We supply small indoor transformer stations to electricity networks. Each station needs a floor-standing medium-voltage switchgear cabinet that joins one transformer to the network cable.

1. Ratings: three-phase, 12 kV, 75 kV impulse, 630 A in both ways, faults of 20 kA (50 kA peak).
2. The left way switches the network cable under load. The right way feeds the transformer and clears its faults unaided, with no spare parts used up. The station has 24 V DC.
3. Each way can be closed, open or earthed, and shows which at the front. Nobody may go from closed to earthed in one movement.
4. One person operates it by hand with no more than 250 N. Switching speed must not depend on the operator. The operating tool stays with the cabinet, and every point where it is used takes a padlock with a 6 mm shackle.
5. A cable room opens only while its way is earthed, and the way stays earthed until the room is shut.
6. Six single-core cables, 30 to 40 mm thick, come up through the floor. Their plugs fit EN 50181 type C with an M16 thread. We must see the plugs and take their temperature with the room shut.
7. Stations are damp and dusty. Live switching parts must need no cleaning. Cabinet: IP3X.
8. An arc among the live parts must vent away from the operator.
9. At most 1,050 mm wide, 1,000 mm deep, 1,500 mm high and 250 kg, everything included. It is lifted by a two-leg sling and held by M12 floor bolts. The station earth is M12.
10. The front takes our 96 x 48 mm panel indicators.
11. We buy 300 a year, to order. Cost matters, but this is a mid-priced product, not the cheapest.
12. The maker is a sheet-metal, welding and machining shop that also presses small mouldings. Large press tools will not pay, and assembly is by hand.

**Design reasoning**

## What the ratings do to the layout

Four loads size the cabinet:

- **Fault force.** Parallel bars 80 mm apart push on each other with 2×10⁻⁷ × 50,000² / 0.08 = 6,250 N per metre.
- **Hand.** 250 N on a 304 mm handle is 76 Nm at most.
- **Lifting.** 222 kg on two lugs is 222 × 9.81 / 2 = 1,089 N each, before sling angle.
- **Dirt.** Damp and dust must never reach the switching parts.

| Choice | Alternative | Why it loses |
|---|---|---|
| Live parts in sealed gas | Open air | Air needs about 120 mm at 75 kV. Three 8 mm bars with four such gaps take 504 mm. Behind the 464 mm of cable room and 62 mm of covers and pulls, that is 1,030 mm, over the limit. Air also lets dirt in. |
| Vacuum breaker with relay | Load switch with fuses | Common 12 kV fuse links end far below 630 A, and each fault uses them up. |
| One three-position rotor per way | Separate earthing switch | It adds six blade pairs and two more rotating seals. |
| Springs wound by hand | Handle moves the contacts directly | Speed would follow the operator. |

The gas tank sits at the back, from 620 to 1,010 mm up. The cable rooms are in front of its lower part, the mechanisms in front of its upper part, and the instruments on top. The gas is SF6 at 0.04 MPa gauge. Some markets restrict it, so the buyer must confirm that it is allowed.

## Keeping the tank tight and flat

The pressure pushes on the 869 x 390 mm back with 0.04 × 869 × 390 = 13.6 kN. The walls are 3 mm stainless steel with ribs. The ends are 6 mm, because one carries the breaker poles. Wall stress and bowing, at filling pressure and at the bursting disc's 0.1 MPa, have yet to be worked out.

Only two shafts turn through the wall, each with two O-rings. A 2.5 mm cord in a 2.1 mm gap is squeezed 16%; the 3 mm flange seals in 2.4 mm grooves are squeezed 20%. The back is welded on last, far from the front seals, and the rear bearings are bolted on afterwards. A bursting disc in the floor opens behind the cable rooms.

## Copper and distances

Bars are 30 x 8 mm with edges rounded to 2 mm against the electric field. Bare live metal is laid out to keep 30 mm from earth and from other phases. At the blade bolts, 80 − 31 − 13 = 36 mm remains between phases. The 58 mm interrupters leave only 80 − 58 = 22 mm, so each stands in a moulded shroud.

The breaker's three long links are tied together by insulators, because they run side by side under the fault force.

## Closed, open, earthed

Each rotor turns 45 degrees either way from open. Blade pairs straddle the busbar at one end and the earth contacts at the other.

- **Left way.** The arc burns on copper-tungsten tips and is drawn into four steel splitter plates per phase. The open blade stands 33 mm from the nearest plate.
- **Right way.** The blades stay on an arc of the busbar from closed to open, so they never break current. Cams on the rotor work the vacuum contacts over a 9 mm gap. On the way to earthed, the blades meet the earth contacts before the vacuum contacts close.

The contact spring has a rate of 174 N/mm and is preloaded by 5.5 mm. The phenolic rotor flexes, so I estimate 1.8 mm of overtravel instead of the 3 mm aimed for, which gives (5.5 + 1.8) × 174 = 1,270 N. That leaves little wear allowance. A shim in each pole sets it, and it must be tested. The interrupter's maker has to name the force needed at 50 kA peak; if 1,270 N falls short, the contact springs and rotor must be made stiffer.

## Springs that take over from the hand

**Switch and earthing drives.** A crank compresses a 43.6 N/mm spring until dead centre. The spring then throws the crank on, and lost motion in the link keeps the contacts still until then. The worst torque is about 1,510 N × 34.3 mm = 52 Nm, or 171 N at the ball.

**Breaker.** Half a turn of the camshaft stores ½ × 52.1 × (73² − 35²) = 107 J, an average of 107 / π = 34 Nm. The worst point is about 3,450 N × 12.6 mm = 43 Nm, or 143 N at the ball. Closing should need about 83 J, an estimate to be tested. The closed breaker stands on a latch with 4.5 mm of bite. The button or the 24 V coil lifts it, and a spring opens the breaker wherever the camshaft stands.

## Interlocks that need no rule book

Closing and earthing use different sockets, so the handle has to be moved between them. An eccentric on the earthing shaft lifts a bar 24.6 mm. The bar can rise only on an open switch, which it then locks; the closed breaker's lever bars its own earthing link.

A ramp on the same bar draws the cover bolt back by 24.6 × tan 35° = 17 mm, and the bolt overlaps the cover's edge by 14 mm. With the cover off, a sprung feeler comes forward under the bar and holds the way earthed.

## Materials and processes at 300 a year

| Pieces | Material | Process and what it asks |
|---|---|---|
| Outer panels, covers, shelves, partition | 2 mm DC01 (base rail and shelf strips 3 mm) | laser, brake, powder coat; corner reliefs, holes clear of bends |
| Other hidden sheet | galvanised DX51D | laser, brake; no paint |
| Tank, ribs, housings | stainless 304 | laser, brake, turn, TIG weld, passivate |
| Busbar, blades, contacts | copper | laser, rounded edges, silver plate |
| Cranks, cams, links | 450 HB wear steel | laser, reamed pivots, blacken |
| Mechanism plates | S355 | laser, zinc; slots and spigots locate the pieces between |
| Shafts, pins, pillars | mostly 42CrMo4 | turn, mill flats, zinc; main shafts hard chromed |
| Rotors, cams on them, boards | phenolic | press moulds; draft, ribs, one way out |
| Rotor cores, board pillars | phenolic laminate | turned |
| Guards, cable cleats | PA6-GF30 | injection moulded; even walls, draft |
| Springs | spring steel | coiled; the heavy ones guided |

Bushings, interrupters, copper-tungsten tips, relay, transformers, gauge, valves, disc, locks, damper, trip coil and fasteners are bought, since each needs its own tooling or type test.

## Order of assembly

1. Weld the tank with its back open.
2. Fit bushings, shafts and the breaker poles, then the switch phases from front to rear, and push the rotors in.
3. Add desiccant, weld the back, fit bearings, valves and disc, leak test and fill.
4. Build both mechanisms on the tank's front.
5. Add cable rooms, sides, shelves, instrument box and fascia.
6. Hang the covers, stow the handle and prove each interlock.

## Check against the brief

| Need | Verdict |
|---|---|
| 1 Ratings | To be tested. The busbar narrows to (30 − 11) × 8 = 152 mm², less 3 mm² for its rounded edges, at its mounting slots: 4.2 A/mm² at 630 A. Bending of the braced links is estimated at 120 MPa at the fault peak. Soft copper would yield, so the drawings must call for half-hard R250, which yields at 200 MPa. |
| 2 Load switching, fault clearing | To be tested, with vacuum contact pressure the first concern. No spares are used up; trip supply is 24 V DC. |
| 3 Three positions, shown | Met: a bar on each main shaft's end stands upright, slanted or flat. Separate sockets prevent a single movement. |
| 4 Hand force | Met by calculation: 171 N before friction, which leaves 79 N for it. |
| 4 Speed, tool, padlock | Met: springs throw the contacts, the handle has a trough, and each guard has a 7 mm padlock hole. |
| 5 Cable room interlock | Met: 17 mm of bolt travel against 14 mm of overlap, and the feeler holds the earth on. |
| 6 Cables | Met: type C, M16; cleats take 27 to 42 mm. A 24 mm port opposite each plug allows both checks; the windows sit about 340 mm lower and show mainly the cables. |
| 7 No cleaning | Met: the switching parts are sealed in gas. |
| 7 IP3X | Missed. The base rail ends 1.5 mm under the covers, where a 49 mm rail would leave a 9 mm slot. A strip welded to each shelf front narrows the 5 mm gap behind the cover's top edge to 2 mm. The sides run up to the back of the fascia's lower ends, where a straight edge would stop 4 mm short. Spare holes in the fascia and into the mechanism room are plugged. The 2.5 mm test rod still passes 4 mm notches at the folded corners, 6.5 mm openings at the covers' lower rear corners and 4 mm gaps beside the bulkhead's floor and lower back. Safety there rests on distance from live and driven parts. Before release, welds must fill the notches, and pieces that close the covers' lower corners and the bulkhead's edges have to be worked out. The model still has these openings. |
| 8 Arc venting | To be tested. The bursting disc opens downward behind the cable rooms, but the gaps beside the bulkhead could let hot gas forward and must be closed first. |
| 9 Size | Met: 941 x 867 x 1,359 mm over handle, pulls, ribs and lugs. |
| 9 Mass | Met: 222 kg without gas and wiring, with 28 kg left for them. |
| 9 Lifting | To be tested. Each lug hangs on one M10 bolt and carries 250 × 9.81 / (2 × cos 45°) = 1,734 N at 250 kg with sling legs 45° off vertical. It must hold four times that, the usual factor for steel lifting gear: 6,940 N without breaking. Its eye leans in by 12°, so 6,940 × sin 33° = 3,780 N pulls across it, 49 mm above the bend. In 8 mm plate that makes 3,780 × 49 / 640 = 289 MPa, and tension adds 12 MPa: 301 MPa, under the 355 MPa at which the steel yields. A 4 mm plate would face about 1,180 MPa. Just above the bend the lug leans on the lid's edge, so a pull test must prove lug, bolt and lid together. |
| 9 Floor bolts, earth | Met: M12 for both. |
| 10 Indicators | Met: 92 x 45 mm cut-outs for 96 x 48 mm cases. |
| 11 Cost | Not costed: bought parts and shop hours must be priced for 300 a year. |
| 12 Shop | To be checked: sheet is laser cut and folded, and most moulded pieces are small, but the carrier board is 240 x 150 x 100 mm, the guide board 216 x 140 x 20 mm and each rotor 270 mm long, and all must suit the shop's press. |

design.py (build123d, millimetres) builds the pieces and their assembly, and ends with product, the parts list, where each made piece names the folder of its shop programs. Its other words: bodies: what moves as one, the first standing still; joins: how the copies of a body hold; joints: a tree, each at 0 in the pose drawn; stops: copies that meet at the end of a range; loops: pins that close a linkage; followers: pushed along until they touch; springs: their two ends; cables: drawn only; order: each copy with the way it comes from, and how far; show: about six seconds of the product at work; bends: pressed aside as the other moves; yearly: how many are made in a year; spec: the ratings, loads, sizes and flows of such a product. Part 1 of 5:

FILE: design.py
"""Gas-insulated ring main unit, 12 kV 630 A: a load-break switch (left way) and a vacuum circuit breaker (right way)."""
from math import asin, atan2, cos, degrees, radians, sin, tan

from build123d import *


# Cabinet. Places on the front are (x, z), on the sides (y, z); its big sheets start from its front left foot.
WIDTH, DEPTH, HEIGHT = 885, 750, 1293
SHEET, BEND, RELIEF, LIP = 2, 4, 5, 25  # thickness, outer bend radius, corner relief, plain flange
PILOT, CLEAR, EDGE = 5, 7, 11  # panel screws: their two holes, and their distance from a corner
PLAY = 0.2
FASCIA_Y, BOX_Y = 362, 550
SHELF_Z, STEP_Z, SEAM_Z = 790, 1045, 1142
POST, MID_POST = 52, (345, 412)
SHELVES = [dict(top=(6, 377), face=(34, 364), front=(42, 354), down=(27, 358)),
           dict(top=(379, 879), face=(392, 851), front=(402, 843), down=(398, 858))]
SHELF_SCREW_Z, SHELF_SCREW_Y = 778, (28, 338)
RAIL_HEIGHT, RAIL_FOOT, RAIL_SCREW_Z, RAIL_MID_X = 56.5, 48, 34, (361, 386)  # the rail ends 1.5 under the covers
TANK_BOLTS, COUPLING_HOLES = [(681, 1024), (514, 1024), (428, 850)], [(710, 1024), (578, 1024)]
BULKHEAD_BOLTS, CABLE_RAIL_BOLT, REAR_RAIL_BOLT = [(414, 600), (448, 300)], (417, 234), (719, 300)
GROMMETS, GROMMET = [(480, 1058), (446, 1075)], (42, 26)
LUG_BOLT, LUG_LEAN = (402, 1081), (13, 0)
TROUGH_Y, TROUGH_Z, TROUGH_BOLTS = (7, 583), 729, [(146, 716), (249, 716)]
HANDLE, HANDLE_BAR_Y, HANDLE_REACH, SHANK_Y, SHANK = (-18, TROUGH_Z + 14), 25, 304, 58, (22, 16, 430)
BOX_SCREW_Y, BOX_SCREW_Z, LID_SCREW_X = (389, 523), (1166, 1267), (288, 692)
LID_SCREWS = [*[(x, y) for x in LID_SCREW_X for y in (FASCIA_Y + SHEET + EDGE, BOX_Y - SHEET - EDGE)],
              (EDGE + 1, BOX_SCREW_Y[0]), (WIDTH - EDGE - 1, BOX_SCREW_Y[0])]
FLOOR_Z, CABLE_Y, CT_FEET, CT_RISE, PARTITION_SCREWS = 22, 325, (-92, 92), 35, [(396, 100), (396, 540)]
CABLE_HOLE, GLAND, EARTH_ENTRY, CLAMP_DEPTH, CLAMP_HOLES = 60, Vector(55, 75), (546, 420), 32, [Vector(-36, 0), Vector(36, 0)]
FOOT, FLOOR_BOLTS, WIRE_CLIPS = 40, (520, 690), [(845, 180), (845, 560)]

# Cable covers
COVERS = [dict(x=196, width=342, ports=105, windows=72, pull=328, screws=106),
          dict(x=619, width=482, ports=145, windows=89, pull=434, screws=174)]
COVER_Z, COVER_HEIGHT, COVER_DEPTH, BOLT_X, BOLT_Z = 58, 710, 32, (236, 690), 772
PORT_UP, PULL_UP, WINDOW_UP = 651, 452, 309  # above the cover's lower edge
HOOKS_UP, HOOK_SLOPE, BOND_UP, GASKET = (90, 600), 30, 560, (1.5, 1)  # the gasket free and squeezed
FLAP, FLAP_THICK, FLAP_ANGLE, WINDOW, WINDOW_SCREW, STRIKER_Y = 62, 1.5, 135, (60, 118), 67, 15

# Fascia and instrument panel
MAINS = [Vector(179, 914), Vector(573, 914)]  # main shafts, with the position indicators on their ends
SWITCHES = [Vector(331, 890), Vector(762, 856)]
EARTHS = [Vector(331, 1017), Vector(754, 1017)]
LOCKS = [Vector(261, 881), Vector(671, 893)]
BUTTON, TRIP_LAMP, GAUGE, RATING_PLATE = Vector(599, 1020), (579, 1055), (829, 1103), Vector(476, 1110)
BUTTON_SIZE, BUTTON_BORE, BUTTON_STROKE, RIVETS = (17, 30), 13, 16, [Vector(-69, -9), Vector(69, -9)]
PLUGS = [(307, 1055), (367, 1016), (790, 1016)]
FASCIA_SCREW_Z, STANDOFFS = (887, 1047), [[(367, 1047), (150, 838)], [(793, 1037)]]
GUARD_PIN, GUARD_SCREWS, GUARD_SWING, GUARD_STAND = (-21.5, 9.5), [Vector(-6, -37.5), Vector(6, -37.5)], 90, 5
BEZEL, CUTOUT, VOLTAGE_INDICATORS, FAULT_INDICATOR = (96, 48), (92, 45), [(149, 1252), (543, 1252)], (261, 1252)
RELAY, RELAY_CUTOUT, RELAY_DISPLAY, LAMP_CUTOUT = Vector(720, 1213.5), (150, 64), (-26, 0), (11, 15)
RELAY_FACE, DOOR_FACE, DOOR_HINGE, KNUCKLE, DOOR_KNOB = 8, 13, (77.5, 9.5), 7, (-68, 0)  # the hinge: across the relay, and out from the panel
TERMINALS, TERMINAL_STUDS, WIRE_HOLES = Vector(400, 1200), [Vector(-105, 0), Vector(105, 0)], [(70, 398), (860, 398)]
FUSE, SUPPLY, PANEL_BONDS, LOCK_DEPTH = TERMINALS - (80, 0), TERMINALS - (160, 0), [(50, 1000), (350, 1180)], 16

# Gas tank and live parts
WALL, END_WALL, TANK_Y, TANK_Z, TANK_RIM, RIB, STUD_FOOT = 3, 6, 464, (620, 1010), 1038, (55, 8), 2
TANK_X, GAS_Y, SPAN = (SHEET + END_WALL, WIDTH - SHEET - END_WALL), TANK_Y + WALL, WIDTH - 2 * (SHEET + END_WALL)
WALL_RIB, WALL_RIB_X, RIB_TAB = (230, 20, 8), (120, 385, 480), 30
VALVES, BURST_DISC, BURST_BORE, DESICCANT = [(60, 671), (829, 510)], Vector(300, 680), 100, (400, 700)  # (x, y)
BAR, COPPER, ROUNDING, BOLT_EYE, TUBE = 30, 8, 2, 34, (25, 13)  # conductors of 30 x 8, their edges rounded against the electric field
PHASE_PITCH, FIRST_POST = 80, 62  # bare live metal stays 30 or more from earth and from the other phases
PHASES = [GAS_Y + FIRST_POST + COPPER / 2 + k * PHASE_PITCH for k in range(3)]
BUSHINGS = [[Vector(cover["x"] + k * cover["ports"], COVER_Z + PORT_UP) for k in (1, 0, -1)] for cover in COVERS]  # each faces its port
CONNECTOR_GAPS = [(row[0] + row[1]) / 2 for row in BUSHINGS]
FLANGE_STUDS, BURST_STUDS = ([(a * x, b * y) for a in (-1, 1) for b in (-1, 1)] for x, y in ((36, 36), (62, 46)))
FLANGE_SEAL, DISC_SEAL, SEAL_DEPTH = 66, 110, 2.4
CONE, FLANGE = (56, 46, 90), 12  # cable face: EN 50181 type C, with an M16 thread
EARTH_BOSSES, STAND_OFF, SCREEN_HOLES = [gap - (0, 64) for gap in CONNECTOR_GAPS], 40, (-100, -70, -40)
BOND_BOLTS, STATION_BOLT = [boss + (35, 0) for boss in EARTH_BOSSES], Vector(EARTH_ENTRY[0], EARTH_BOSSES[0].Y)
ROTOR, CORE, HUB, THROW = (40, 34), 25, 32, 45  # rotor and its flats, its core, radius of the hinge contacts, degrees each way from open
BLADE, BLADE_BOLT, BLADE_THICK, BEVEL, BLADE_OPEN, HORN = 100, 60, 5, 2, (0, -90), 34
BLADE_END, BLADE_GAP, RING_BORE = 103, 7.2, ROTOR[0] + 1.4
EARTH_REACH, EARTH_SLANT, CUP, BEARING, BEARING_FLANGE, JOURNAL = 50, (0, -45), 16, 7, 10, 13
BUSBAR_END, BUSBAR_SLOT, ARC_TIP, CHUTE = (-5, -14), 14, Vector(20, 12.5), Vector(45, 0)  # from the closed blade's tip; the others from that end
SPLITTER, SPLITTERS = Vector(70, 40, 1.5), [19.5 + 5.5 * k for k in range(4)]
COMB_DEPTH, COMB_SEAT, COMB_SCREWS = SPLITTER.Y / 2 + 3, 15, [Vector(-9, 6), Vector(9, -6)]
ROTOR_Y, ROTOR_TUBE, CORE_START = GAS_Y + PLAY + CUP, (48, 41), WALL + 0.5 - CUP
CORE_LENGTH = DEPTH - BEARING + JOURNAL - 0.5 - ROTOR_Y - CORE_START
CAM_LOW, VACUUM_GAP, OVERTRAVEL, GIVE = 46, 9, 3, 1.2  # rotor, boards and tank end give under the contact springs
CAM_RISE = [(0, 0), (0, 5), (0, 10), (1.2, 16), (VACUUM_GAP + GIVE, 35), (12.5, 41), (13.8, 50)]  # lift, degrees from open
CAM_OFFSET, CAM_THICK, GROOVE_DEPTH, ROLLER, ROLLER_WIDTH, CAM_PIN, SHIM = 16, 14, 10, 16, 8, 45, 1
STACKS = [COPPER / 2 + BLADE_THICK, CAM_OFFSET + CAM_THICK]  # half the room that a phase takes on each rotor
END_TUBES, MID_TUBES = [PHASES[0] - ROTOR_Y - half - 2 * PLAY for half in STACKS], [PHASE_PITCH - 2 * (half + PLAY) for half in STACKS]
PLUNGER_X, GUIDE_X, COLLAR_X, STEM_X, BOTTLE_X, CARRIER_X = 34, 73, 98, 109, 121, 231  # from the breaker's rotor
GUIDE_THICK, CARRIER_THICK, TERMINAL_X, HINGE_TAIL, PLUNGER, CONTACT_SPRING, BLADE_SPRING = 20, 10, 257, 40, 30, 44, 13
BRAID_BOLT, BOTTLE_SCREWS, SHROUD = Vector(103, 35.5), [Vector(-14, -14), Vector(14, 14)], 90
POLE_SEATS = [Vector(k * PHASE_PITCH, 0) for k in (-1, 0, 1)]
STEM_SLOT = [CAM_LOW - PLUNGER_X + PLAY / 2 + run for run in (0, VACUUM_GAP + OVERTRAVEL + GIVE + 1)]
BOARD_POSTS = [(y * PHASE_PITCH / 2, z) for y in (-1, 1) for z in (-55, 55)]

# Spring mechanisms
PLATE_Y, BASE_Y, CRANK_Y = 392, 456, 423  # rear of the front plate, face of the back plate, rear of the cranks
THIN, MEDIUM, THICK, COLLAR = 4, 6, 8, 4
STRUT_Y, BAR_Y = CRANK_Y + COLLAR + PLAY + THICK / 2, PLATE_Y - THIN - PLAY
LINK_Y = [CRANK_Y - THICK - COLLAR - PLAY - k * (THIN + PLAY) for k in range(2)]
PLATE_OUTLINES = [((-50, -121), (205, 180)), ((-160, -121), (274, 200))]  # from the main shaft
CRANK, LINK_ARM, LINK_ANGLE, LEVER, LEVER_ANGLE, LEVER_STOP, SWING, STOP, PILLAR = 45, 50, 85, 40, 95, 265, 110, 34, 14
BUFFER, CUP_ANGLE = (28, PILLAR + 0.1, 44), 24  # outside, bore, length; from a buffer to the horn that cups it
SPIGOT = 11  # a pillar's seat in the front plate
ANCHOR, STRUT_TILT, EYE, SEAT = 170, 20, 18, 11  # shaft to trunnion, its slope, and the spring's seats from both pivots
SHAFT_FLATS, CLIP_GROOVE, END_PLAY, ECCENTRIC, ECCENTRIC_D = (25, 16), (15.2, 1.1), 2 * PLAY, 15, 64
WASHER_Y, CROSS_PIN_Y, SHUTTER_Y = BAR_Y - THIN - PLAY, FASCIA_Y + 15.5, FASCIA_Y + LOCK_DEPTH + PLAY + SHEET
BOLT_TIP, BOLT_GUIDE_Y, GUIDE_SCREWS, RAMP, RAMP_Z, RAMP_WIDTH = -21, (25, 356), [(-11, 15), (11, 15)], 35, 781, 16
FEELER, FEELER_D, FEELER_HEAD, FEELER_Y, FEELER_TRAVEL = Vector(24, -16), 8, 18, (-14, 390), 12  # from the bolt; faces of its nut and head

# Breaker mechanism
CAMSHAFT, CLOSING_Y, SLIDER_Y, CAM_Y, LATCH_Y = SWITCHES[1], 413, 438, (408, 451.8), 451.6  # middle of both struts; rear of the cams and latch
CAM_BASE, VALLEY, TRACK, TRACK_WIDTH, SLEEVE, STRUT_STROKE = 19, 33.7, 24, 10, 32, 42
ROLLER_PIN, ROLLER_PIN_SEAT = 7.98, 7.94  # once plated, the pin is js6 in the 8 mm race of an STO 8; it is tight in its strut only
LOCKOUT = CAMSHAFT + (73, -17)  # the pin that bars a second closing
SPRING_CAM = [(CAM_BASE, 0), (30.5, 45), (42, 90), (60, 180)]  # radius, degrees of the camshaft's turn
CLOSING_CAM = [(CAM_BASE, 164), (28, 209), (39.5, 237), (51, 275), (61.2, 345)]
CLOSING_HEADING, CLOSING_SEATS, OPENING_SEATS, TAIL_UP, GUIDE, TENON = 187.5, (50, 330), (170, 330), 10, 22, 20  # from the camshaft
DRIVE_ARM, LEVER_PIN, STOP_ARM, STOP_ANGLE, OVERRUN = 48, 12, 80, 108, 2
LOBE, LOBE_HEADING, LOBE_SPREAD, DAMPER_STROKE, DAMPER_MOUNT, DAMPER_NUT = 65, 140, 32, 12, 104, 6
LATCH, LATCH_ROLLER, LATCH_POST, BITE, LATCH_ARM, HOOK_OFFSET = Vector(698, 898), Vector(659, 880), Vector(612, 940), 4.5, 37, 16.5
TRIP_Y, TRIP_WIDTH, TRIP_FINGER, STEM, STEM_CONE = LATCH_Y - THICK - PLAY, 12, 25, 8, 33
TRIP_COIL, COIL_Y, COIL_SCREWS, COIL_REACH, COIL_STROKE = Vector(624, 972), BASE_Y - 16, (10, 40), 8, 6

# Coil springs: wire, outside, active coils, free length
SPRINGS = {"drive": (6, 36, 11, 143), "closing": (8, 40, 24, 315), "opening": (5, 34, 18, 207), "latch": (1.6, 13, 28, 65),
           "contact": (5, 25, 4.5, 49.5), "blade": (2, 12, 3, 16.7), "bolt": (0.7, 8.5, 12, 46), "feeler": (1.2, 12, 14, 60), "button": (0.8, 13, 4.5, 31)}


def polar(radius, angle):
    return Vector(radius * cos(radians(angle)), radius * sin(radians(angle)))


def heading(line):
    return degrees(atan2(line.Y, line.X))


def spot(at, y):
    return Vector(at).X, y, Vector(at).Y


class Drive:
    """One operating shaft, at open: its crank's two pins, the spring strut, and the link that throws the main lever."""

    def __init__(self, name, way, side, dead_centre=SWING / 2):
        self.name, self.way, self.side = name, way, side  # side: 1 closes, -1 earths
        self.shaft = (SWITCHES if side > 0 else EARTHS)[way]
        self.turn = 0 if side > 0 else SWING - 180  # an earthing crank stands upside down
        self.anchor = self.shaft + polar(ANCHOR, 180 + side * STRUT_TILT)
        self.spring_pin = self.shaft + polar(CRANK, 180 + side * STRUT_TILT + dead_centre)
        self.strut = self.anchor - self.spring_pin
        self.seats = [Vector(spot(self.spring_pin + self.strut.normalized() * s, STRUT_Y)) for s in (EYE, self.strut.length - SEAT)]
        self.link_pin, self.link_y = self.shaft + polar(LINK_ARM, side * LINK_ANGLE + SWING / 2), LINK_Y[side < 0]
        self.link = MAINS[way] - self.link_pin
        thrown = MAINS[way] - self.shaft - polar(LINK_ARM, side * LINK_ANGLE - SWING / 2)
        self.slot = [end + spare for end, spare in zip(sorted((self.link.length, thrown.length)), (-4, 4))]  # the buffers give
        self.window = sorted((self.link.length + polar(LEVER, LEVER_ANGLE - heading(self.link)).X,
                              thrown.length + polar(LEVER, LEVER_ANGLE - side * THROW - heading(thrown)).X))


# The switch's late dead centre gives its spring a run at the blades before they part
DRIVES = SWITCH, LEFT_EARTH, RIGHT_EARTH = [Drive("switch", 0, 1, 62), Drive("left earth", 0, -1), Drive("right earth", 1, -1)]
SOCKETS = [*[(drive.name, drive.shaft, drive.turn) for drive in DRIVES], ("breaker", CAMSHAFT, 0)]
DRIVE_PIN = MAINS[1] + polar(DRIVE_ARM, THROW - 90)
SLIDER_STROKE = DRIVE_PIN.X - MAINS[1].X + LEVER_PIN / 2 + 2 * PLAY
LATCHED = LATCH_ROLLER - (SLIDER_STROKE, 0) - LATCH  # from the latch's pivot to its roller at closed
PROP, PROP_FOOT = LATCHED.length - TRACK / 2, LATCH.Y - LATCH_ROLLER.Y - TRACK / 2
LATCH_FALL = heading(-LATCHED) + degrees(BITE / PROP - asin(PROP_FOOT / PROP))
TRIP_HEADING = heading(BUTTON - LATCH) - degrees(asin((STEM + TRIP_WIDTH) / 2 / (BUTTON - LATCH).length))
TRIP_PIN, LATCH_PIN = (LATCH + polar(LATCH_ARM, TRIP_HEADING - turn) for turn in (0, LATCH_FALL + degrees(asin((20 + 6) / 2 / LATCH_ARM))))
CROSS_PLATES = [(CAMSHAFT + polar(CLOSING_SEATS[1] + THICK / 2, CLOSING_HEADING), CLOSING_HEADING),
                (CAMSHAFT + (-OPENING_SEATS[1] - THICK / 2, TAIL_UP), 180), (MAINS[1] + polar(DAMPER_MOUNT, LOBE_HEADING), LOBE_HEADING)]
STOP_PILLARS = [MAINS[0] + polar(STOP, LEVER_STOP), MAINS[1] + polar(STOP_ARM, STOP_ANGLE)]
PILLARS = [[SWITCH.shaft + (STOP, 0), LEFT_EARTH.shaft + (STOP, 0), MAINS[0] + (-36, 120), MAINS[0] + (30, -110)],
           [MAINS[1] + (243, -110), RIGHT_EARTH.shaft + (STOP, 0), MAINS[1] + (-85, 185), MAINS[1] + (-126, -12)]]
PLATE_STUDS = [[(-30, 70), (100, 40), (70, -110), (190, -110)], [(-120, 20), (105, 70), (60, -110), (180, 40)]]
FEELERS = [FEELER + (x, BOLT_Z) for x in BOLT_X]
FEELER_LENGTH, FEELER_SPRING = FEELER_Y[1] - FEELER_Y[0] + 18, BOLT_GUIDE_Y[0] - FEELER_Y[0]
BUTTON_SPRING = PLATE_Y - THIN - FASCIA_Y - SHEET
BAR_GUIDES = [[earth + (-66, 0), lock + (32, -24)] for earth, lock in zip(EARTHS, LOCKS)]
BAR_LIFT = 2 * ECCENTRIC * sin(radians(SWING / 2))
BOLT_TRAVEL = BAR_LIFT * tan(radians(RAMP))
BOLT_NUT_Y = BAR_Y - THIN / 2 + (RAMP_Z - BOLT_Z) * tan(radians(RAMP)) - (THIN / 2 + 4.75) / cos(radians(RAMP)) - 7.25
BOLT_LENGTH, BOLT_SPRING = round(BOLT_NUT_Y + 7 - BOLT_TIP), BOLT_NUT_Y - BOLT_GUIDE_Y[1] - SHEET
CLAMPS = [Vector(at.X, CABLE_RAIL_BOLT[1]) for row in BUSHINGS for at in row]
CLAMP_BOLTS = [at + hole for at in CLAMPS for hole in CLAMP_HOLES]
BUSBAR = MAINS[0] + polar(BLADE, BLADE_OPEN[0] - THROW) + BUSBAR_END
BUSBAR_POSTS = [BUSBAR + (x, 0) for x in (105, 195)]
EARTH_CONTACTS = [main + polar(BLADE, at + THROW) for main, at in zip(MAINS, BLADE_OPEN)]
EARTH_POSTS = [at + polar(EARTH_REACH, slant) for at, slant in zip(EARTH_CONTACTS, EARTH_SLANT)]
EARTH_ROUTES = [[EARTH_POSTS[0], Vector(EARTH_POSTS[0].X, 800), EARTH_BOSSES[0] + (0, 110), EARTH_BOSSES[0]],
                [EARTH_POSTS[1], EARTH_BOSSES[1] + (0, 140), EARTH_BOSSES[1]]]
TERMINAL, BOARD_POST = MAINS[1] + (TERMINAL_X, 0), round(TANK_X[1] - STUD_FOOT - MAINS[1].X - CARRIER_X - CARRIER_THICK)
DOWNLEAD = [TERMINAL, TERMINAL + (0, -139), BUSHINGS[1][0]]
BRACE = (DOWNLEAD[1] + DOWNLEAD[2]) / 2  # insulators tie the breaker's three bars together against short-circuit forces
LINK_ROUTES = [*[[MAINS[0], MAINS[0] + (-7, -114), at] for at in BUSHINGS[0][:2]], [MAINS[0], BUSHINGS[0][2]],
               DOWNLEAD, *[[*DOWNLEAD, at] for at in BUSHINGS[1][1:]]]


# Places
def front(at, y, turn=0):
    """Own z points at the operator; own x is turned anticlockwise as he sees it."""
    return Pos(spot(at, y)) * Rot(90, 0, 0) * Rot(0, 0, turn)


def back(at, y, turn=0):
    return front(at, y, turn) * Rot(180, 0, 0)


def right(at, x):
    return Location(Plane.YZ.offset(x)) * Pos(at)


def left(at, x):
    return right(at, x) * Rot(0, 180, 0)


def under(x, y, z):
    return Pos(x, y, z) * Rot(180, 0, 0)


def mirrored(x):
    return x, WIDTH - x


def outside(at, x, hand):
    """On the left (hand 0) or right side, pointing outward."""
    return right(at, WIDTH - x) if hand else left(at, x)


def inside(at, x, hand):
    return outside(at, x, hand) * Rot(0, 180, 0)


def across(at, angle, y):
    """Own z points along a heading on the front; own x points at the tank."""
    return Location(Plane(spot(at, y), (0, 1, 0), spot(polar(1, angle), 0)))


def hooked(kind, first, second):
    """The ends of an extension spring whose loops lie in the grooves of two posts."""
    step = (Vector(first) - second).normalized() * (3.05 + SPRINGS[kind][0] / 2)
    return step + first, -step + second


def reach(ends):
    return (ends[1] - ends[0]).length


def along(ends):
    return Location(Plane(ends[0], Vector(0, 1, 0).cross(ends[1] - ends[0]), ends[1] - ends[0]))

def ports(cover, shift=0):
    """A cover's three thermometer ports, or places that far up their flaps."""
    return [polar(shift, FLAP_ANGLE) + (k * cover["ports"], PORT_UP) for k in (-1, 0, 1)]


def windows(cover):
    return [Vector(k * cover["windows"], WINDOW_UP) for k in (-1, 1)]


def gland_screws(cover):
    return [(k * (cover["ports"] + GLAND.X - 10), 35) for k in (-1, 1)]


# Features
def block(corner, opposite, radius=0, mode=Mode.ADD):
    size = Vector(opposite) - Vector(corner)
    with Locations(Vector(corner) + size / 2):
        if radius:
            RectangleRounded(abs(size.X), abs(size.Y), radius, mode=mode)
        else:
            Rectangle(abs(size.X), abs(size.Y), mode=mode)


def strip(width, *points, mode=Mode.ADD):
    """A round-ended strip or slot through the points."""
    for start, end in zip(points, points[1:]):
        SlotCenterPoint((Vector(start) + Vector(end)) / 2, end, width, mode=mode)

def punch(d, *points):
    with Locations(*points):
        Circle(d / 2, mode=Mode.SUBTRACT)


def spiral(*stations):
    """Arcs that run smoothly through (radius, angle) stations; the first passes three of them."""
    points = [polar(*station) for station in stations]
    with BuildLine(mode=Mode.PRIVATE):
        arcs = [ThreePointArc(*points[:3])]
        for point in points[3:]:
            arcs.append(TangentArc(arcs[-1] @ 1, point, tangent=arcs[-1] % 1))
    return arcs


def lobe(stations, *corners):
    """The face under a spiral, closed through the corners."""
    with BuildLine() as rim:
        add(spiral(*stations))
        Polyline(polar(*stations[-1]), *corners, polar(*stations[0]))
    make_face(rim.edges())


def double_d(d, flats, *turns):
    """The hole for a shaft with two flats, or with a pair at each angle."""
    with BuildSketch() as hole:
        Circle((d + PLAY) / 2)
        for angle in turns or [0]:
            Rectangle(flats + PLAY, 2 * d, rotation=angle, mode=Mode.INTERSECT)
    return hole.sketch


def drill(plane, d, *points, depth=2 * BEND):
    """Holes that reach half the depth to each side of the plane."""
    with Locations(plane), Locations(*points):
        Cylinder(d / 2, depth, mode=Mode.SUBTRACT)


def cut(plane, size, *points, depth=2 * BEND):
    with Locations(plane), Locations(*points):
        Box(*size, depth, mode=Mode.SUBTRACT)


def tap(plane, d, pitch, depth):
    """A blind thread under the plane, drilled three pitches deeper."""
    drill(plane, d, (0, 0), depth=2 * depth)
    drill(plane, round(d - pitch + 0.01, 1), (0, 0), depth=2 * (depth + 3 * pitch))


def mill_flats(across, start, length, turn=0):
    cut(Plane.XY.offset(start + length / 2).rotated((0, 0, turn)), (20, 60), (-across / 2 - 10, 0), (across / 2 + 10, 0), depth=length)


def fold(plane, start, end, *points, thickness=SHEET, ease=1):
    """Sheet folded along a centre line on the plane, inside radius ease x thickness, from start to end on the third axis."""
    sense = sum(plane.z_dir)
    with BuildSketch(plane.offset(sense * start)) as section:
        with BuildLine():
            FilletPolyline(*points, radius=(ease + 0.5) * thickness)
        trace(line_width=thickness)
    extrude(section.sketch, end - start, dir=plane.z_dir * sense)


def flange(plane, start, end, corner, *legs):
    """A square bend, from its outer corner and the two legs that leave it."""
    first, second = (Vector(leg).normalized() * SHEET / 2 + corner for leg in legs)
    fold(plane, start, end, second + legs[0], first + second - corner, first + legs[1])


def pan(width, height, sides, ends):
    """A sheet under z = 0 with four flanges down, from the middle of its lower edge."""
    pad((width - 2 * BEND, height - 2 * BEND), -SHEET, SHEET, (0, height / 2))
    for way in (-1, 1):
        flange(Plane.XZ, RELIEF, height - RELIEF, (way * width / 2, 0), (-way * RELIEF, 0), (0, -sides))
        flange(Plane.YZ, RELIEF - width / 2, width / 2 - RELIEF, ((1 + way) * height / 2, 0), (-way * RELIEF, 0), (0, -ends))


def turn_steps(*steps, start=0, edge=0.5):
    """A round piece from (diameter, length) or (diameter, length, end diameter) steps up z, both ends chamfered."""
    points, z = [], start
    for d, length, *taper in steps:
        points += [(d / 2, z), ((taper or [d])[0] / 2, z + length)]
        z += length
    with BuildSketch(Plane.XZ) as half:
        Polygon((0, start), *dict.fromkeys(points), (0, z), align=None)
        if edge:
            ends = half.vertices().group_by(Axis.Y)
            chamfer([ends[k].sort_by(Axis.X)[-1] for k in (0, -1)], edge)
    revolve(half.sketch)


def pad(size, start, height, at=(0, 0), radius=0, taper=0, mode=Mode.ADD):
    with BuildSketch(Plane.XY.offset(start)) as outline:
        block(Vector(at) - Vector(size) / 2, Vector(at) + Vector(size) / 2, radius)
    extrude(outline.sketch, height, taper=taper, mode=mode)


def peg(d, start, height, *points, taper=1, mode=Mode.ADD):
    """Round bosses or cored holes, with their draft."""
    with Locations((0, 0, start + height / 2)), Locations(*points):
        Cone(d / 2, d / 2 - height * tan(radians(taper)), height, mode=mode)


def core_out(mouth, top, depth, taper=0.5):
    """Moulded pockets, which narrow downward from their mouths."""
    for face in mouth.faces():
        add(Pos(0, 0, top) * Solid.extrude_taper(face, (0, 0, depth), taper).mirror(Plane.XY), mode=Mode.SUBTRACT)


def flat_conductor(outline):
    """Copper about z = 0, with no sharp corner or edge."""
    rim = outline.wire().order_edges()
    corners = [outline.vertices().sort_by_distance(edge @ 0)[0] for before, edge in zip(rim[-1:] + rim, rim) if (before % 1).dot(edge % 0) < 0.9999]
    solid = extrude(outline.face().fillet_2d(4, corners), COPPER / 2, both=True)
    fillet(solid.edges().filter_by(Plane.XY).filter_by(lambda edge: edge.center().Z != 0), ROUNDING)


def hexagon(across, start, height, mode=Mode.ADD):
    with BuildSketch(Plane.XY.offset(start)) as outline:
        RegularPolygon(across / 2, 6, major_radius=False)
    extrude(outline.sketch, height, mode=mode)


# Cabinet
def hook_slots(*edges):
    # Slots in a post for the hooks of the cover edges that lie on it
    drop = SHEET / tan(radians(HOOK_SLOPE))
    cut(Plane.XZ, (2.8, 24.5 + drop), *[(x, COVER_Z + up + (24.5 - drop) / 2) for x in edges for up in HOOKS_UP])


def make_side(trough):
    """The left side carries the handle's trough; the right one is its mirror image."""
    face, ledge = FASCIA_Y + SHEET, SHELF_Z - SHEET
    with BuildPart() as side:
        with BuildSketch(Plane.YZ):
            Polygon((BEND, BEND), (DEPTH - BEND, BEND), (DEPTH - BEND, TANK_Z[0]), (DEPTH, TANK_Z[0]), (DEPTH, STEP_Z), (BOX_Y, STEP_Z),
                    (BOX_Y, SEAM_Z - BEND), (face + BEND, SEAM_Z - BEND), (face + BEND, SHELF_Z + 39), (face + PLAY, SHELF_Z + 39), (face + PLAY, SHELF_Z),
                    (FASCIA_Y - BEND, SHELF_Z), (FASCIA_Y - BEND, ledge - BEND), (BEND, ledge - BEND), align=None)
            punch(9, *TANK_BOLTS, *BULKHEAD_BOLTS, CABLE_RAIL_BOLT, REAR_RAIL_BOLT, *TROUGH_BOLTS * trough)
            punch(11, *COUPLING_HOLES, LUG_BOLT)
            with Locations(*GROMMETS):
                SlotOverall(*GROMMET, rotation=90, mode=Mode.SUBTRACT)
        extrude(amount=SHEET)
        flange(Plane.XY, RELIEF, ledge - RELIEF, (0, 0), (0, RELIEF), (POST, 0))
        flange(Plane.XY, RELIEF, TANK_Z[0] - RELIEF, (0, DEPTH), (0, -RELIEF), (FOOT, 0))  # rear leg
        flange(Plane.XZ, 2 * BEND, DEPTH - RELIEF, (0, 0), (0, RELIEF), (FOOT, 0))
        drill(Plane.XY, 14, *[(FOOT - 17, y) for y in FLOOR_BOLTS])  # foot for M12 floor bolts
        flange(Plane.XY, SHELF_Z + 40, SEAM_Z - RELIEF, (0, face), (0, RELIEF), (LIP, 0))
        flange(Plane.XZ, RELIEF, FASCIA_Y - RELIEF, (0, ledge), (0, -RELIEF), (40, 0))
        flange(Plane.XZ, face + RELIEF, BOX_Y, (0, SEAM_Z), (0, -RELIEF), (LIP, 0))
        drill(Plane.XZ, PILOT, (EDGE, RAIL_SCREW_Z), (SHELVES[0]["front"][0], SHELF_SCREW_Z))
        drill(Plane.XZ.offset(-face), PILOT, *[(EDGE, z) for z in FASCIA_SCREW_Z])
        drill(Plane.XY.offset(ledge), PILOT, *[(SHELVES[0]["down"][0], y) for y in SHELF_SCREW_Y])
        drill(Plane.XY.offset(SEAM_Z), CLEAR, *[(EDGE + 1, y) for y in BOX_SCREW_Y])
        hook_slots(COVERS[0]["x"] - (COVERS[0]["width"] - SHEET) / 2)
        if not trough:
            mirror(about=Plane.YZ, mode=Mode.REPLACE)
    return side.part


def make_partition():
    """Divides the cable rooms; its front flange is the middle post."""
    (tip, web), ledge, rear = MID_POST, SHELF_Z - SHEET, TANK_Y - BEND
    with BuildPart() as partition:
        with BuildSketch(Plane.YZ.offset(web - SHEET)):
            block((BEND, FLOOR_Z), (rear, ledge - BEND))
            block((rear - 4, TANK_Z[0]), (rear, ledge), mode=Mode.SUBTRACT)
            block((TANK_Y - RIB[0] - 2, ledge - 14), (rear, ledge), mode=Mode.SUBTRACT)
            block((TANK_Y - STAND_OFF - MEDIUM - 2, TANK_Z[0]), (rear, STATION_BOLT.Y + BAR / 2 + 2), mode=Mode.SUBTRACT)
            block((CABLE_Y + CLAMP_DEPTH - 1, CABLE_RAIL_BOLT[1] - 21), (rear, CABLE_RAIL_BOLT[1] + 21), mode=Mode.SUBTRACT)
        extrude(amount=SHEET)
        flange(Plane.XY, FLOOR_Z, ledge - RELIEF, (web, 0), (0, RELIEF), (tip - web, 0))
        flange(Plane.XZ, RELIEF, TANK_Y - RIB[0] - 2, (web, ledge), (0, -RELIEF), (tip - web, 0))
        for x, z in PARTITION_SCREWS:
            flange(Plane.XY, z - 40, z + 40, (web, TANK_Y), (0, -RELIEF), (-30, 0))
        drill(Plane.XZ.offset(-TANK_Y), CLEAR, *PARTITION_SCREWS)
        for x, shelf, end in zip(RAIL_MID_X, SHELVES, (1, 0)):
            drill(Plane.XZ, PILOT, (x, RAIL_SCREW_Z), (shelf["front"][end], SHELF_SCREW_Z))
            drill(Plane.XY.offset(ledge), PILOT, *[(shelf["down"][end], y) for y in SHELF_SCREW_Y])
        hook_slots(*[cover["x"] + way * (cover["width"] - SHEET) / 2 for cover, way in zip(COVERS, (1, -1))])
    return partition.part


def make_bulkhead():
    # Floor and back of the cable rooms, under the tank
    floor, wall, top = FLOOR_Z - SHEET / 2, TANK_Y + SHEET / 2, TANK_Z[0] - SHEET / 2
    with BuildPart() as bulkhead:
        fold(Plane.YZ, *mirrored(SHEET + BEND), (RELIEF, 0), (RELIEF, floor), (wall, floor), (wall, top), (wall + LIP, top))
        for x in mirrored(SHEET):
            flange(Plane.XY, 200, TANK_Z[0] - 9, (x, TANK_Y + SHEET), (RELIEF if x == SHEET else -RELIEF, 0), (0, -64))
            drill(Plane.YZ.offset(x), 9, *BULKHEAD_BOLTS, CABLE_RAIL_BOLT)
        drill(Plane.XZ.offset(-TANK_Y), PILOT, *PARTITION_SCREWS)
        for cover in COVERS:
            opening = Plane.XY.shift_origin((cover["x"], CABLE_Y)).offset(floor)
            cut(opening, (2 * (cover["ports"] + GLAND.X - 20), 2 * (GLAND.Y - 20)), (0, 0))
            drill(opening, PILOT, *[(x, way * y) for x, y in gland_screws(cover) for way in (-1, 1)])
        drill(Plane.XY.offset(floor), 20, EARTH_ENTRY)
        drill(Plane.XY.offset(floor), PILOT, *[(at.X, CABLE_Y + foot) for at in BUSHINGS[1] for foot in CT_FEET])
    return bulkhead.part


def make_gland_plate(cover):
    # Two halves close the floor's opening round three cables
    with BuildPart() as plate:
        pad((2 * (cover["ports"] + GLAND.X), GLAND.Y), 0, SHEET, (0, GLAND.Y / 2), 2)
        drill(Plane.XY, CABLE_HOLE, *[(k * cover["ports"], 0) for k in (-1, 0, 1)])
        drill(Plane.XY, CLEAR, *gland_screws(cover))
    return plate.part


def cross_rail(length, bolt):
    # A channel with a bolting tab at each end
    pan(length, 40, bolt + 14, 20)
    drill(Plane.YZ, 9, (20, -bolt), depth=length)


def make_rear_rail():
    with BuildPart() as rail:
        cross_rail(WIDTH - 2 * SHEET, DEPTH - SHEET - REAR_RAIL_BOLT[0])
    return rail.part


def make_cable_rail():
    with BuildPart() as rail:
        cross_rail(WIDTH - 4 * SHEET, CABLE_RAIL_BOLT[0] - CABLE_Y - CLAMP_DEPTH)
        drill(Plane.XY, 9, *[(at.X - WIDTH / 2, 20) for at in CLAMP_BOLTS])
    return rail.part


def make_cable_clamp():
    # Half of a cleat, hollow and ribbed from its back, whose V seat takes a single-core cable of 27 to 42
    with BuildPart() as clamp:
        peg(16, 0, CLAMP_DEPTH, *CLAMP_HOLES, taper=0.6)
        for wall, mode in ((0, Mode.ADD), (3, Mode.SUBTRACT)):
            with BuildPart(mode=mode):
                pad((76 - 2 * wall, 30 - 2 * wall), 0, CLAMP_DEPTH - wall, radius=5 - wall, taper=1)
                with BuildSketch(Plane.XZ), Locations((0, CLAMP_DEPTH - 15 - 1.2 * wall)):
                    Polygon((0, 0), (52, 30), (-52, 30), align=None)
                extrude(amount=20, both=True, mode=Mode.SUBTRACT)
                if wall:
                    pad((2, 30), 0, CLAMP_DEPTH, taper=-1, mode=Mode.SUBTRACT)
                    peg(15, 0, CLAMP_DEPTH, *CLAMP_HOLES, taper=-0.6, mode=Mode.SUBTRACT)
        peg(8.8, 0, CLAMP_DEPTH, *CLAMP_HOLES, taper=-0.5, mode=Mode.SUBTRACT)
    return clamp.part


def make_base_rail():
    mid = WALL / 2
    with BuildPart() as rail:
        fold(Plane.YZ, *mirrored(1), (-RAIL_FOOT, mid), (-mid, mid), (-mid, RAIL_HEIGHT - mid), (-15, RAIL_HEIGHT - mid), thickness=WALL)
        drill(Plane.XZ, CLEAR, *[(x, RAIL_SCREW_Z) for x in mirrored(EDGE) + RAIL_MID_X])
        drill(Plane.XY, 16, *[(x, -28) for x in mirrored(55)])  # M12 floor bolts
    return rail.part


def make_shelf(way):
    """Roof of a cable room; it runs on under the mechanism as far as the tank."""
    shelf, bolt = SHELVES[way], BOLT_X[way]
    with BuildPart() as roof:
        with BuildSketch(Plane.XY.offset(SHELF_Z - SHEET)):
            block((shelf["top"][0], BEND - SHEET), (shelf["top"][1], TANK_Y - 6))
            block((bolt - 15, BAR_Y - 7), (bolt + FEELER.X + 18, TANK_Y), mode=Mode.SUBTRACT)
            block((way * WIDTH, FASCIA_Y + 15), (mirrored(TANK_X[0] + 2)[way], TANK_Y), mode=Mode.SUBTRACT)
            punch(CLEAR, *[(x, y) for x in shelf["down"] for y in SHELF_SCREW_Y])
            punch(5.5, *[Vector(bolt, y) + at for y in BOLT_GUIDE_Y for at in GUIDE_SCREWS])
            punch(20, WIRE_HOLES[way])
        extrude(amount=SHEET)
        flange(Plane.YZ, *shelf["face"], (-SHEET, SHELF_Z), (RELIEF, 0), (0, -26))
        drill(Plane.XZ, CLEAR, *[(x, SHELF_SCREW_Z) for x in shelf["front"]], (bolt, BOLT_Z))
    return roof.part


def make_bolt_guide():
    # Hangs under the shelf and guides the cover's bolt and feeler
    bolt = Vector(0, BOLT_Z - SHELF_Z + SHEET)
    with BuildPart() as guide:
        flange(Plane.YZ, -20, FEELER.X + 12, (0, 0), (23, 0), (0, -42))
        drill(Plane.XZ, CLEAR, bolt)
        drill(Plane.XZ, FEELER_D + 0.6, bolt + FEELER)
        drill(Plane.XY, 3.8, *GUIDE_SCREWS)
    return guide.part


def make_rod(d, length):
    with BuildPart() as rod:
        turn_steps((d, length))
    return rod.part


def make_flat(length, width, thickness):
    with BuildPart() as flat:
        pad((length, width), 0, thickness)
    return flat.part


def make_fascia():
    with BuildPart() as fascia:
        with BuildSketch(Plane.XZ):
            block((1, SHELF_Z + 1), (WIDTH - 1, SEAM_Z - 1))
            punch(CLEAR, *[(x, z) for x in mirrored(EDGE) for z in FASCIA_SCREW_Z], *STANDOFFS[0], *STANDOFFS[1])
            punch(28, *SWITCHES, *EARTHS)
            punch(3.2, *[at + screw for at in SWITCHES + EARTHS for screw in GUARD_SCREWS])
            punch(31, *MAINS)
            punch(20, *PLUGS)
            punch(56.4, GAUGE)
            punch(3.2, *[RATING_PLATE + at for at in RIVETS])
            with Locations(*LOCKS):
                add(double_d(19, 16), mode=Mode.SUBTRACT)
            with Locations(BUTTON):
                Rectangle(BUTTON_SIZE[0] + 3 * PLAY, BUTTON_SIZE[1] + 3 * PLAY, mode=Mode.SUBTRACT)
            with Locations(TRIP_LAMP):
                Rectangle(*LAMP_CUTOUT, mode=Mode.SUBTRACT)
        extrude(amount=SHEET)
    return fascia.part


def make_rating_plate():
    with BuildPart() as plate:
        pad((150, 60), 0, 0.5, radius=2)
        drill(Plane.XY, 3.2, *RIVETS)
    return plate.part


def make_box_end():
    depth, height = BOX_Y - FASCIA_Y - 2 * SHEET, HEIGHT - SHEET - SEAM_Z
    with BuildPart() as end:
        pan(depth, height, LIP, LIP)
        drill(Plane.YZ, PILOT, *[(z - SEAM_Z, -EDGE) for z in BOX_SCREW_Z], depth=depth)
        drill(Plane.XZ, PILOT, *[(y - (FASCIA_Y + BOX_Y) / 2, -EDGE - 1) for y in BOX_SCREW_Y], depth=2 * height)
    return end.part


def box_wall(way):
    """Front (1) or back (-1) of the instrument box, with a flange for the lid."""
    top = HEIGHT - SHEET
    with BuildSketch(Plane.XZ) as wall:
        block((1, SEAM_Z + 1), (WIDTH - 1, top))
        block((LIP + 1, top - BEND), (WIDTH - LIP - 1, top), mode=Mode.SUBTRACT)
        for x in mirrored(LIP + 2):
            strip(SHEET, (x, top), (x, top - RELIEF), mode=Mode.SUBTRACT)
        punch(CLEAR, *[(x, z) for x in mirrored(EDGE) for z in BOX_SCREW_Z])
    extrude(wall.sketch, way * SHEET)
    flange(Plane.YZ, *mirrored(LIP + 3), (-way * SHEET, top), (0, -RELIEF), (way * LIP, 0))
    drill(Plane.XY.offset(top), PILOT, *[(x, way * EDGE) for x in LID_SCREW_X])


def make_box_back():
    # It closes the mechanism room too, down to the tank
    with BuildPart() as wall:
        box_wall(-1)
        with BuildSketch(Plane.XZ):
            block((LIP + 1, SEAM_Z - RELIEF), (WIDTH - LIP - 1, SEAM_Z + 1))
            for x, z in ((TANK_X[0], TANK_Z[1]), (SHEET, TANK_RIM)):
                block((x + 1, z + 1), (WIDTH - x - 1, SEAM_Z - RELIEF))
        extrude(amount=-SHEET)
        drill(Plane.XZ, 19.4, SUPPLY)
    return wall.part


def make_instrument_panel():
    with BuildPart() as panel:
        box_wall(1)
        cut(Plane.XZ, CUTOUT, *VOLTAGE_INDICATORS, FAULT_INDICATOR)  # IEC 61554 cut-outs for 96 x 48 cases
        cut(Plane.XZ, RELAY_CUTOUT, RELAY)
    return panel.part


def make_lid():
    with BuildPart() as lid:
        with BuildSketch():
            block((0, FASCIA_Y), (WIDTH, BOX_Y), 2)
            punch(CLEAR, *LID_SCREWS)
        extrude(amount=SHEET)
    return lid.part


def make_lifting_lug():
    """Its eye is set in toward the slings."""
    knee, set_in = Vector(209, THICK / 2), 12
    eye = Plane(Pos(0, knee.X, knee.Y) * Rot(-set_in, 0, 0))
    with BuildPart() as lug:
        fold(Plane.YZ, -30, 30, (-16, knee.Y), knee, knee + polar(70, -set_in), thickness=THICK)
        chamfer(lug.edges().filter_by(eye.location.z_axis).group_by(Axis.Y)[-1], 10)
        drill(Plane.XY, 11, (0, 0), depth=3 * THICK)
        drill(eye, 32, (0, 33), depth=3 * THICK)
    return lug.part


# Handle
def make_trough():
    (first, last), floor, wall = TROUGH_Y, TROUGH_Z - SHEET / 2, HANDLE[0] - 15.5
    with BuildPart() as trough:
        fold(Plane.XZ, first, last, (-SHEET / 2, TROUGH_Z - 23), (-SHEET / 2, floor), (wall, floor), (wall, TROUGH_Z + 28))
        cut(Plane.XZ.offset(-first), (80, 80), (0, TROUGH_Z - RELIEF + 40), depth=10)
        cut(Plane.XY.offset(floor), (16, 2 * (HANDLE_BAR_Y + 8)), (HANDLE[0], 0))
        drill(Plane.YZ, 9, *TROUGH_BOLTS)
    return trough.part


def make_handle_head():
    """One hand steadies it while the other turns the bar, which a set screw holds in its cross hole."""
    with BuildPart() as head:
        turn_steps((15.8, 15), (28, SHANK_Y - HANDLE_BAR_Y + 11), (22, 6), start=HANDLE_BAR_Y - SHANK_Y - 15)
        drill(Plane.XZ, 14.1, (0, 0), depth=30)
        tap(Plane.XY.offset(17), 10, 1.5, 17)
    return head.part


def make_handle_socket():
    # Its nose clears the open guard. One dog drives the shaft's cross pin, which can fly three quarters of a turn ahead of the hand
    length, nose, dog = 120, 65, 6
    with BuildPart() as socket:
        turn_steps((15.8, 15), (28, length - nose), (26, nose), start=-15)
        drill(Plane.XY.offset(length), 16.2, (0, 0), depth=32)
        mill_flats(8.5, length - dog, dog)
        pad((20, 20), length - dog, dog, (0, -10), mode=Mode.SUBTRACT)
    return socket.part


def make_handle_bar():
    with BuildPart() as bar:
        turn_steps((14, HANDLE_REACH - 2), (8, 3), (10, 15), start=-13)
    return bar.part


# Cable covers
def make_cover(cover):
    """A pan that hangs on four slanted hooks, so that it leaves upward and outward."""
    width, drop = cover["width"], 10 / tan(radians(HOOK_SLOPE))
    with BuildPart() as panel:
        pan(width, COVER_HEIGHT, COVER_DEPTH, COVER_DEPTH - 7)
        with BuildSketch(Plane.YZ.offset(-width / 2), Plane.YZ.offset(width / 2 - SHEET)):
            with Locations(*[(up, -COVER_DEPTH) for up in HOOKS_UP]):
                Polygon((24, 0), (0, 0), (-drop, -10), (24 - drop, -10), align=None)
        extrude(amount=SHEET)
        cut(Plane.XY, (WINDOW[0] - 2, WINDOW[1] - 2), *windows(cover))
        drill(Plane.XY, 1.7, *[at + (0, way * WINDOW_SCREW) for at in windows(cover) for way in (-1, 1)])
        drill(Plane.XY, 24, *ports(cover))
        drill(Plane.XY, 6, *ports(cover, -FLAP / 2))
        drill(Plane.XY, 5.5, *ports(cover, FLAP / 2))
        drill(Plane.XZ.offset(-COVER_HEIGHT), CLEAR, (-cover["screws"], -STRIKER_Y), (cover["screws"], -STRIKER_Y))
    return panel.part


def make_striker(cover):
    # Stiffens the cover's top edge under the interlock bolt
    with BuildPart() as striker:
        pad((2 * cover["screws"] + 30, 18), 0, SHEET, radius=2)
        drill(Plane.XY, PILOT, (-cover["screws"], 0), (cover["screws"], 0))
    return striker.part


def make_pull(cover):
    with BuildPart() as pull:
        fold(Plane.YZ, -cover["pull"] / 2, cover["pull"] / 2, (0, SHEET / 2), (31, SHEET / 2), (8, 29), (-3, 29))
    return pull.part

def make_flap():
    """Swings on its lower end; the slot in its upper end hooks under a thumb screw."""
    with BuildPart() as flap:
        with BuildSketch() as outline:
            half = [(-9, 6), (FLAP / 2 - 8, 18), (FLAP / 2 + 8, 18), (FLAP + 9, 6)]
            Polygon(*[(x, -y) for x, y in half], *half[::-1], align=None)
            fillet(outline.vertices(), 7)
            punch(6.3, (0, 0))
            strip(5.6, (FLAP, -0.3), (FLAP - 1.5, -14), mode=Mode.SUBTRACT)
        extrude(amount=FLAP_THICK)
    return flap.part

def make_window_frame():
    size = Vector(WINDOW)
    with BuildPart() as frame:
        pad(size + (22, 22), 0, 2.5, radius=2, taper=2)
        pad(size + (10, 10), 2.5, 2, radius=2, taper=2)
        pad(size + (5, 5), 0, SHEET + GASKET[1], taper=2, mode=Mode.SUBTRACT)
        pad(size, 0, 5, radius=1, taper=-2, mode=Mode.SUBTRACT)
        drill(Plane.XY, 2.7, (0, -WINDOW_SCREW), (0, WINDOW_SCREW))
    return frame.part


def make_window_pane():
    with BuildPart() as pane:
        pad(Vector(WINDOW) + (4, 4), 0, SHEET, radius=1)
    return pane.part


def make_window_gasket():
    # Presses the pane into its frame
    with BuildPart() as gasket:
        pad(Vector(WINDOW) + (4, 4), 0, GASKET[0], radius=1)
        pad(Vector(WINDOW) - (2, 2), 0, GASKET[0], radius=1, mode=Mode.SUBTRACT)
    return gasket.part


# Fittings of the fascia
def make_guard_foot(drilled=True):
    """From the socket's centre. It stands on a pedestal and its two ears; a padlock through its lug keeps the cap from folding down."""
    ears, toe = [((5, 9), (x, GUARD_PIN[0] + 0.5)) for x in (-15, 15)], GUARD_SCREWS[0].Y
    with BuildPart() as foot:
        for size, at in [*ears, ((18, 15), (0, toe + 3))]:
            pad(size, 0, GUARD_STAND, at, taper=1)
        mirror(about=Plane.XY.offset(GUARD_STAND / 2), mode=Mode.REPLACE)
        for size, at in ears:
            pad(size, GUARD_STAND, 12, at, taper=1)
        fillet(foot.edges().filter_by(Axis.X).group_by(Axis.Z)[-1], 4)
        pad((34, 9), GUARD_STAND, 12, (0, toe), 1, taper=1)
        pad((26, 7), GUARD_STAND, 2, (0, toe + 7), taper=1)
        for x in (-14.2, 14.2):
            pad((3.4, 16), GUARD_STAND, 15, (x, toe + 6), taper=1)
        pad((24, 6.4), GUARD_STAND, 28, (0, toe + 1.2), taper=0.5)
        fillet(foot.edges().filter_by(Axis.Y).group_by(Axis.Z)[-1], 4)
        for x, start in ((-12.3, GUARD_STAND), (0, 0), (12.3, GUARD_STAND)):  # cored out and screwed on from behind
            pad((5, 4.6), start, 14.5 - start, (x, toe), taper=1, mode=Mode.SUBTRACT)
        pad((14, 5.5), 0, GUARD_STAND, (0, toe + 6), taper=1, mode=Mode.SUBTRACT)
        peg(2.3, 0, 15, *GUARD_SCREWS, taper=0.5, mode=Mode.SUBTRACT)
        if drilled:
            drill(Plane.YZ, 2.95, GUARD_PIN, depth=40)
            drill(Plane.XZ.offset(-toe), 7, (0, 26), depth=12)
    return foot.part


def make_guard_cap(drilled=True):
    """A box on a plate, and a neck that flares to a lip. Wave washers on its pin keep it where it is put."""
    with BuildPart() as cap:
        with BuildPart():
            pad((24.2, 14), 2, 18.5, (0, -19), taper=1)
            with BuildSketch(Plane.YZ):
                Polygon((-10, 13.5), (-16, 13.5), (-20, 20.5), (-22, 20.5), (-22.5, 14), (-27, 12), (-27, 25), (-10, 25), align=None)
            extrude(amount=15, both=True, mode=Mode.SUBTRACT)
        for wall, mode in ((0, Mode.ADD), (2, Mode.SUBTRACT)):
            pad((41.5 - 2 * wall, 28 - 2 * wall), 2, 6.5 - wall, (0, 0.5), 1, taper=1, mode=mode)
            pad((41.5 - 2 * wall, 23 - 2 * wall), 2, 19 - wall, (0, 3), 1, taper=1, mode=mode)
        fillet(cap.edges().group_by(Axis.Z)[-1], 0.6)
        pad((19, 10), 2, 9.5, (0, -18.7), 1, taper=1, mode=Mode.SUBTRACT)  # box and neck are hollow
        if drilled:
            drill(Plane.YZ, 3.1, GUARD_PIN, depth=40)
    return cap.part


def make_indicator():
    """Its bar stands upright at closed, slants at open and lies flat at earthed. Its rim is caught behind the fascia."""
    with BuildPart() as disc:
        turn_steps((35, 1.5), (29, 2.5), start=-1.5, edge=0)
        drill(Plane.XY.offset(-1.5), 25, (0, 0), depth=3)
        turn_steps((10.7, 7.5, 11), start=-7.5, edge=0)
        with BuildSketch(Plane.XY.offset(2.5)):
            Rectangle(22, 4, rotation=90 + THROW)
        extrude(amount=1, taper=3)
        with BuildSketch():
            add(double_d(8 - PLAY, 6))
        extrude(amount=-10, mode=Mode.SUBTRACT)
    return disc.part


def make_button():
    """Lying on its side, its face toward y. Each side is a pocket, in which four gussets brace the face."""
    (width, height), length = BUTTON_SIZE, 21
    with BuildPart() as button:
        pad((height, length), 0, width / 2, (0, length / 2), 1, taper=1)
        with BuildSketch(mode=Mode.PRIVATE) as pocket:
            block((2 - height / 2, 2), (height / 2 - 2, length - 3), 0.6)
        core_out(pocket.sketch, width / 2, width / 2 - 1, 1)
        with BuildPart():
            for k in range(4):
                pad((1.6, 10), 0, width / 2 - 0.3, (5.6 * (k - 1.5), length - 7), taper=1)
            split(bisect_by=Plane((0, length - 6, width / 2), z_dir=(0, -3, 2)), keep=Keep.BOTTOM)
        mirror(about=Plane.XY)
        with Locations(front((0, 0), 8)):  # boss for the stem
            Cylinder(STEM / 2 + 2, 14)
        drill(Plane.XZ, STEM, (0, 0), depth=2 * BUTTON_BORE)
    return button.part


# Gas tank
def make_tank_shell():
    """Roof, front and floor in one sheet."""
    floor, roof, face = TANK_Z[0] + WALL / 2, TANK_Z[1] - WALL / 2, TANK_Y + WALL / 2
    with BuildPart() as shell:
        fold(Plane.YZ, *TANK_X, (DEPTH - WALL, floor), (face, floor), (face, roof), (DEPTH - WALL, roof), thickness=WALL)
        drill(Plane.XZ.offset(-face), 58, *BUSHINGS[0], *BUSHINGS[1])
        drill(Plane.XZ.offset(-face), 34 + PLAY, *MAINS)
        drill(Plane.XZ.offset(-face), 24 + PLAY, *EARTH_BOSSES)
        drill(Plane.XY.offset(roof), 20 + PLAY, *VALVES)
        drill(Plane.XY.offset(floor), BURST_BORE, BURST_DISC)
    return shell.part


def make_tank_end():
    """Stiff enough to carry the breaker's poles. Its rim stands outside the gas and takes the side panel and the lifting lug."""
    low, ear = TANK_Z[0], LUG_BOLT[1] + 20
    with BuildPart() as end:
        with BuildSketch(Plane.YZ):
            block((LUG_BOLT[0] - 20, low), (DEPTH, TANK_Z[1] + 10))
            block((LUG_BOLT[0] - 20, low), (LUG_BOLT[0] + 20, ear), 6)
            block((TANK_BOLTS[1][0] - 14, low), (DEPTH, TANK_RIM), 6)
            punch(9, *TANK_BOLTS)
            punch(11, *COUPLING_HOLES, LUG_BOLT)
            with Locations((TANK_Y - RIB[0] / 2, SHELF_Z - SHEET - RIB[1] / 2)):
                Rectangle(RIB_TAB + 0.8, RIB[1] + 0.8, mode=Mode.SUBTRACT)
        extrude(amount=END_WALL)
    return end.part


def make_rib():
    with BuildPart() as rib:
        with BuildSketch():
            half = [(SPAN / 2, 0), (SPAN / 2, 8), (SPAN / 2 - 180, RIB[0])]
            Polygon(*half, *[(-x, y) for x, y in half[::-1]], align=None)
        extrude(amount=RIB[1])
    return rib.part


def make_front_rib():
    """Its tabs stand in the tank's ends, which therefore fit one way only."""
    with BuildPart() as rib:
        with BuildSketch():
            Rectangle(SPAN, RIB[0])
            Rectangle(SPAN + 2 * END_WALL - 1, RIB_TAB)
        extrude(amount=RIB[1])
    return rib.part


def make_tank_back():
    with BuildPart() as sheet:
        with BuildSketch():
            block(*zip(TANK_X, TANK_Z))
            punch(48, *MAINS)
        extrude(amount=WALL)
    return sheet.part


def make_earth_bar():
    """Each cable room has three free holes for the screens and a bolt for the bonding leads; one more takes the station's earth."""
    with BuildPart() as bar:
        with BuildSketch():
            strip(BAR, EARTH_BOSSES[0] + (SCREEN_HOLES[0], 0), BOND_BOLTS[1])
            punch(13, *EARTH_BOSSES, STATION_BOLT)
            punch(11, *[boss + (x, 0) for boss in EARTH_BOSSES for x in SCREEN_HOLES])
            punch(9, *BOND_BOLTS)
        extrude(amount=MEDIUM)
    return bar.part


def make_earth_boss():
    """Brazed through the wall: the earth strap is bolted to its inner end, the earth bar to its outer."""
    inner = WALL + STUD_FOOT
    with BuildPart() as boss:
        turn_steps((24, inner), (BAR, STAND_OFF), start=-inner)
        for end, depth in ((-inner, 16), (STAND_OFF, 14)):
            tap(Plane.XY.offset(end), 12, 1.75, depth)
    return boss.part


def make_earth_strap(way):
    """From the earth contacts to a boss of the earth bar."""
    route = [at - EARTH_POSTS[way] for at in EARTH_ROUTES[way]]
    with BuildPart() as strap:
        with BuildSketch():
            strip(BAR, *route)
            punch(13, route[0], route[-1])
        extrude(amount=THIN)
    return strap.part
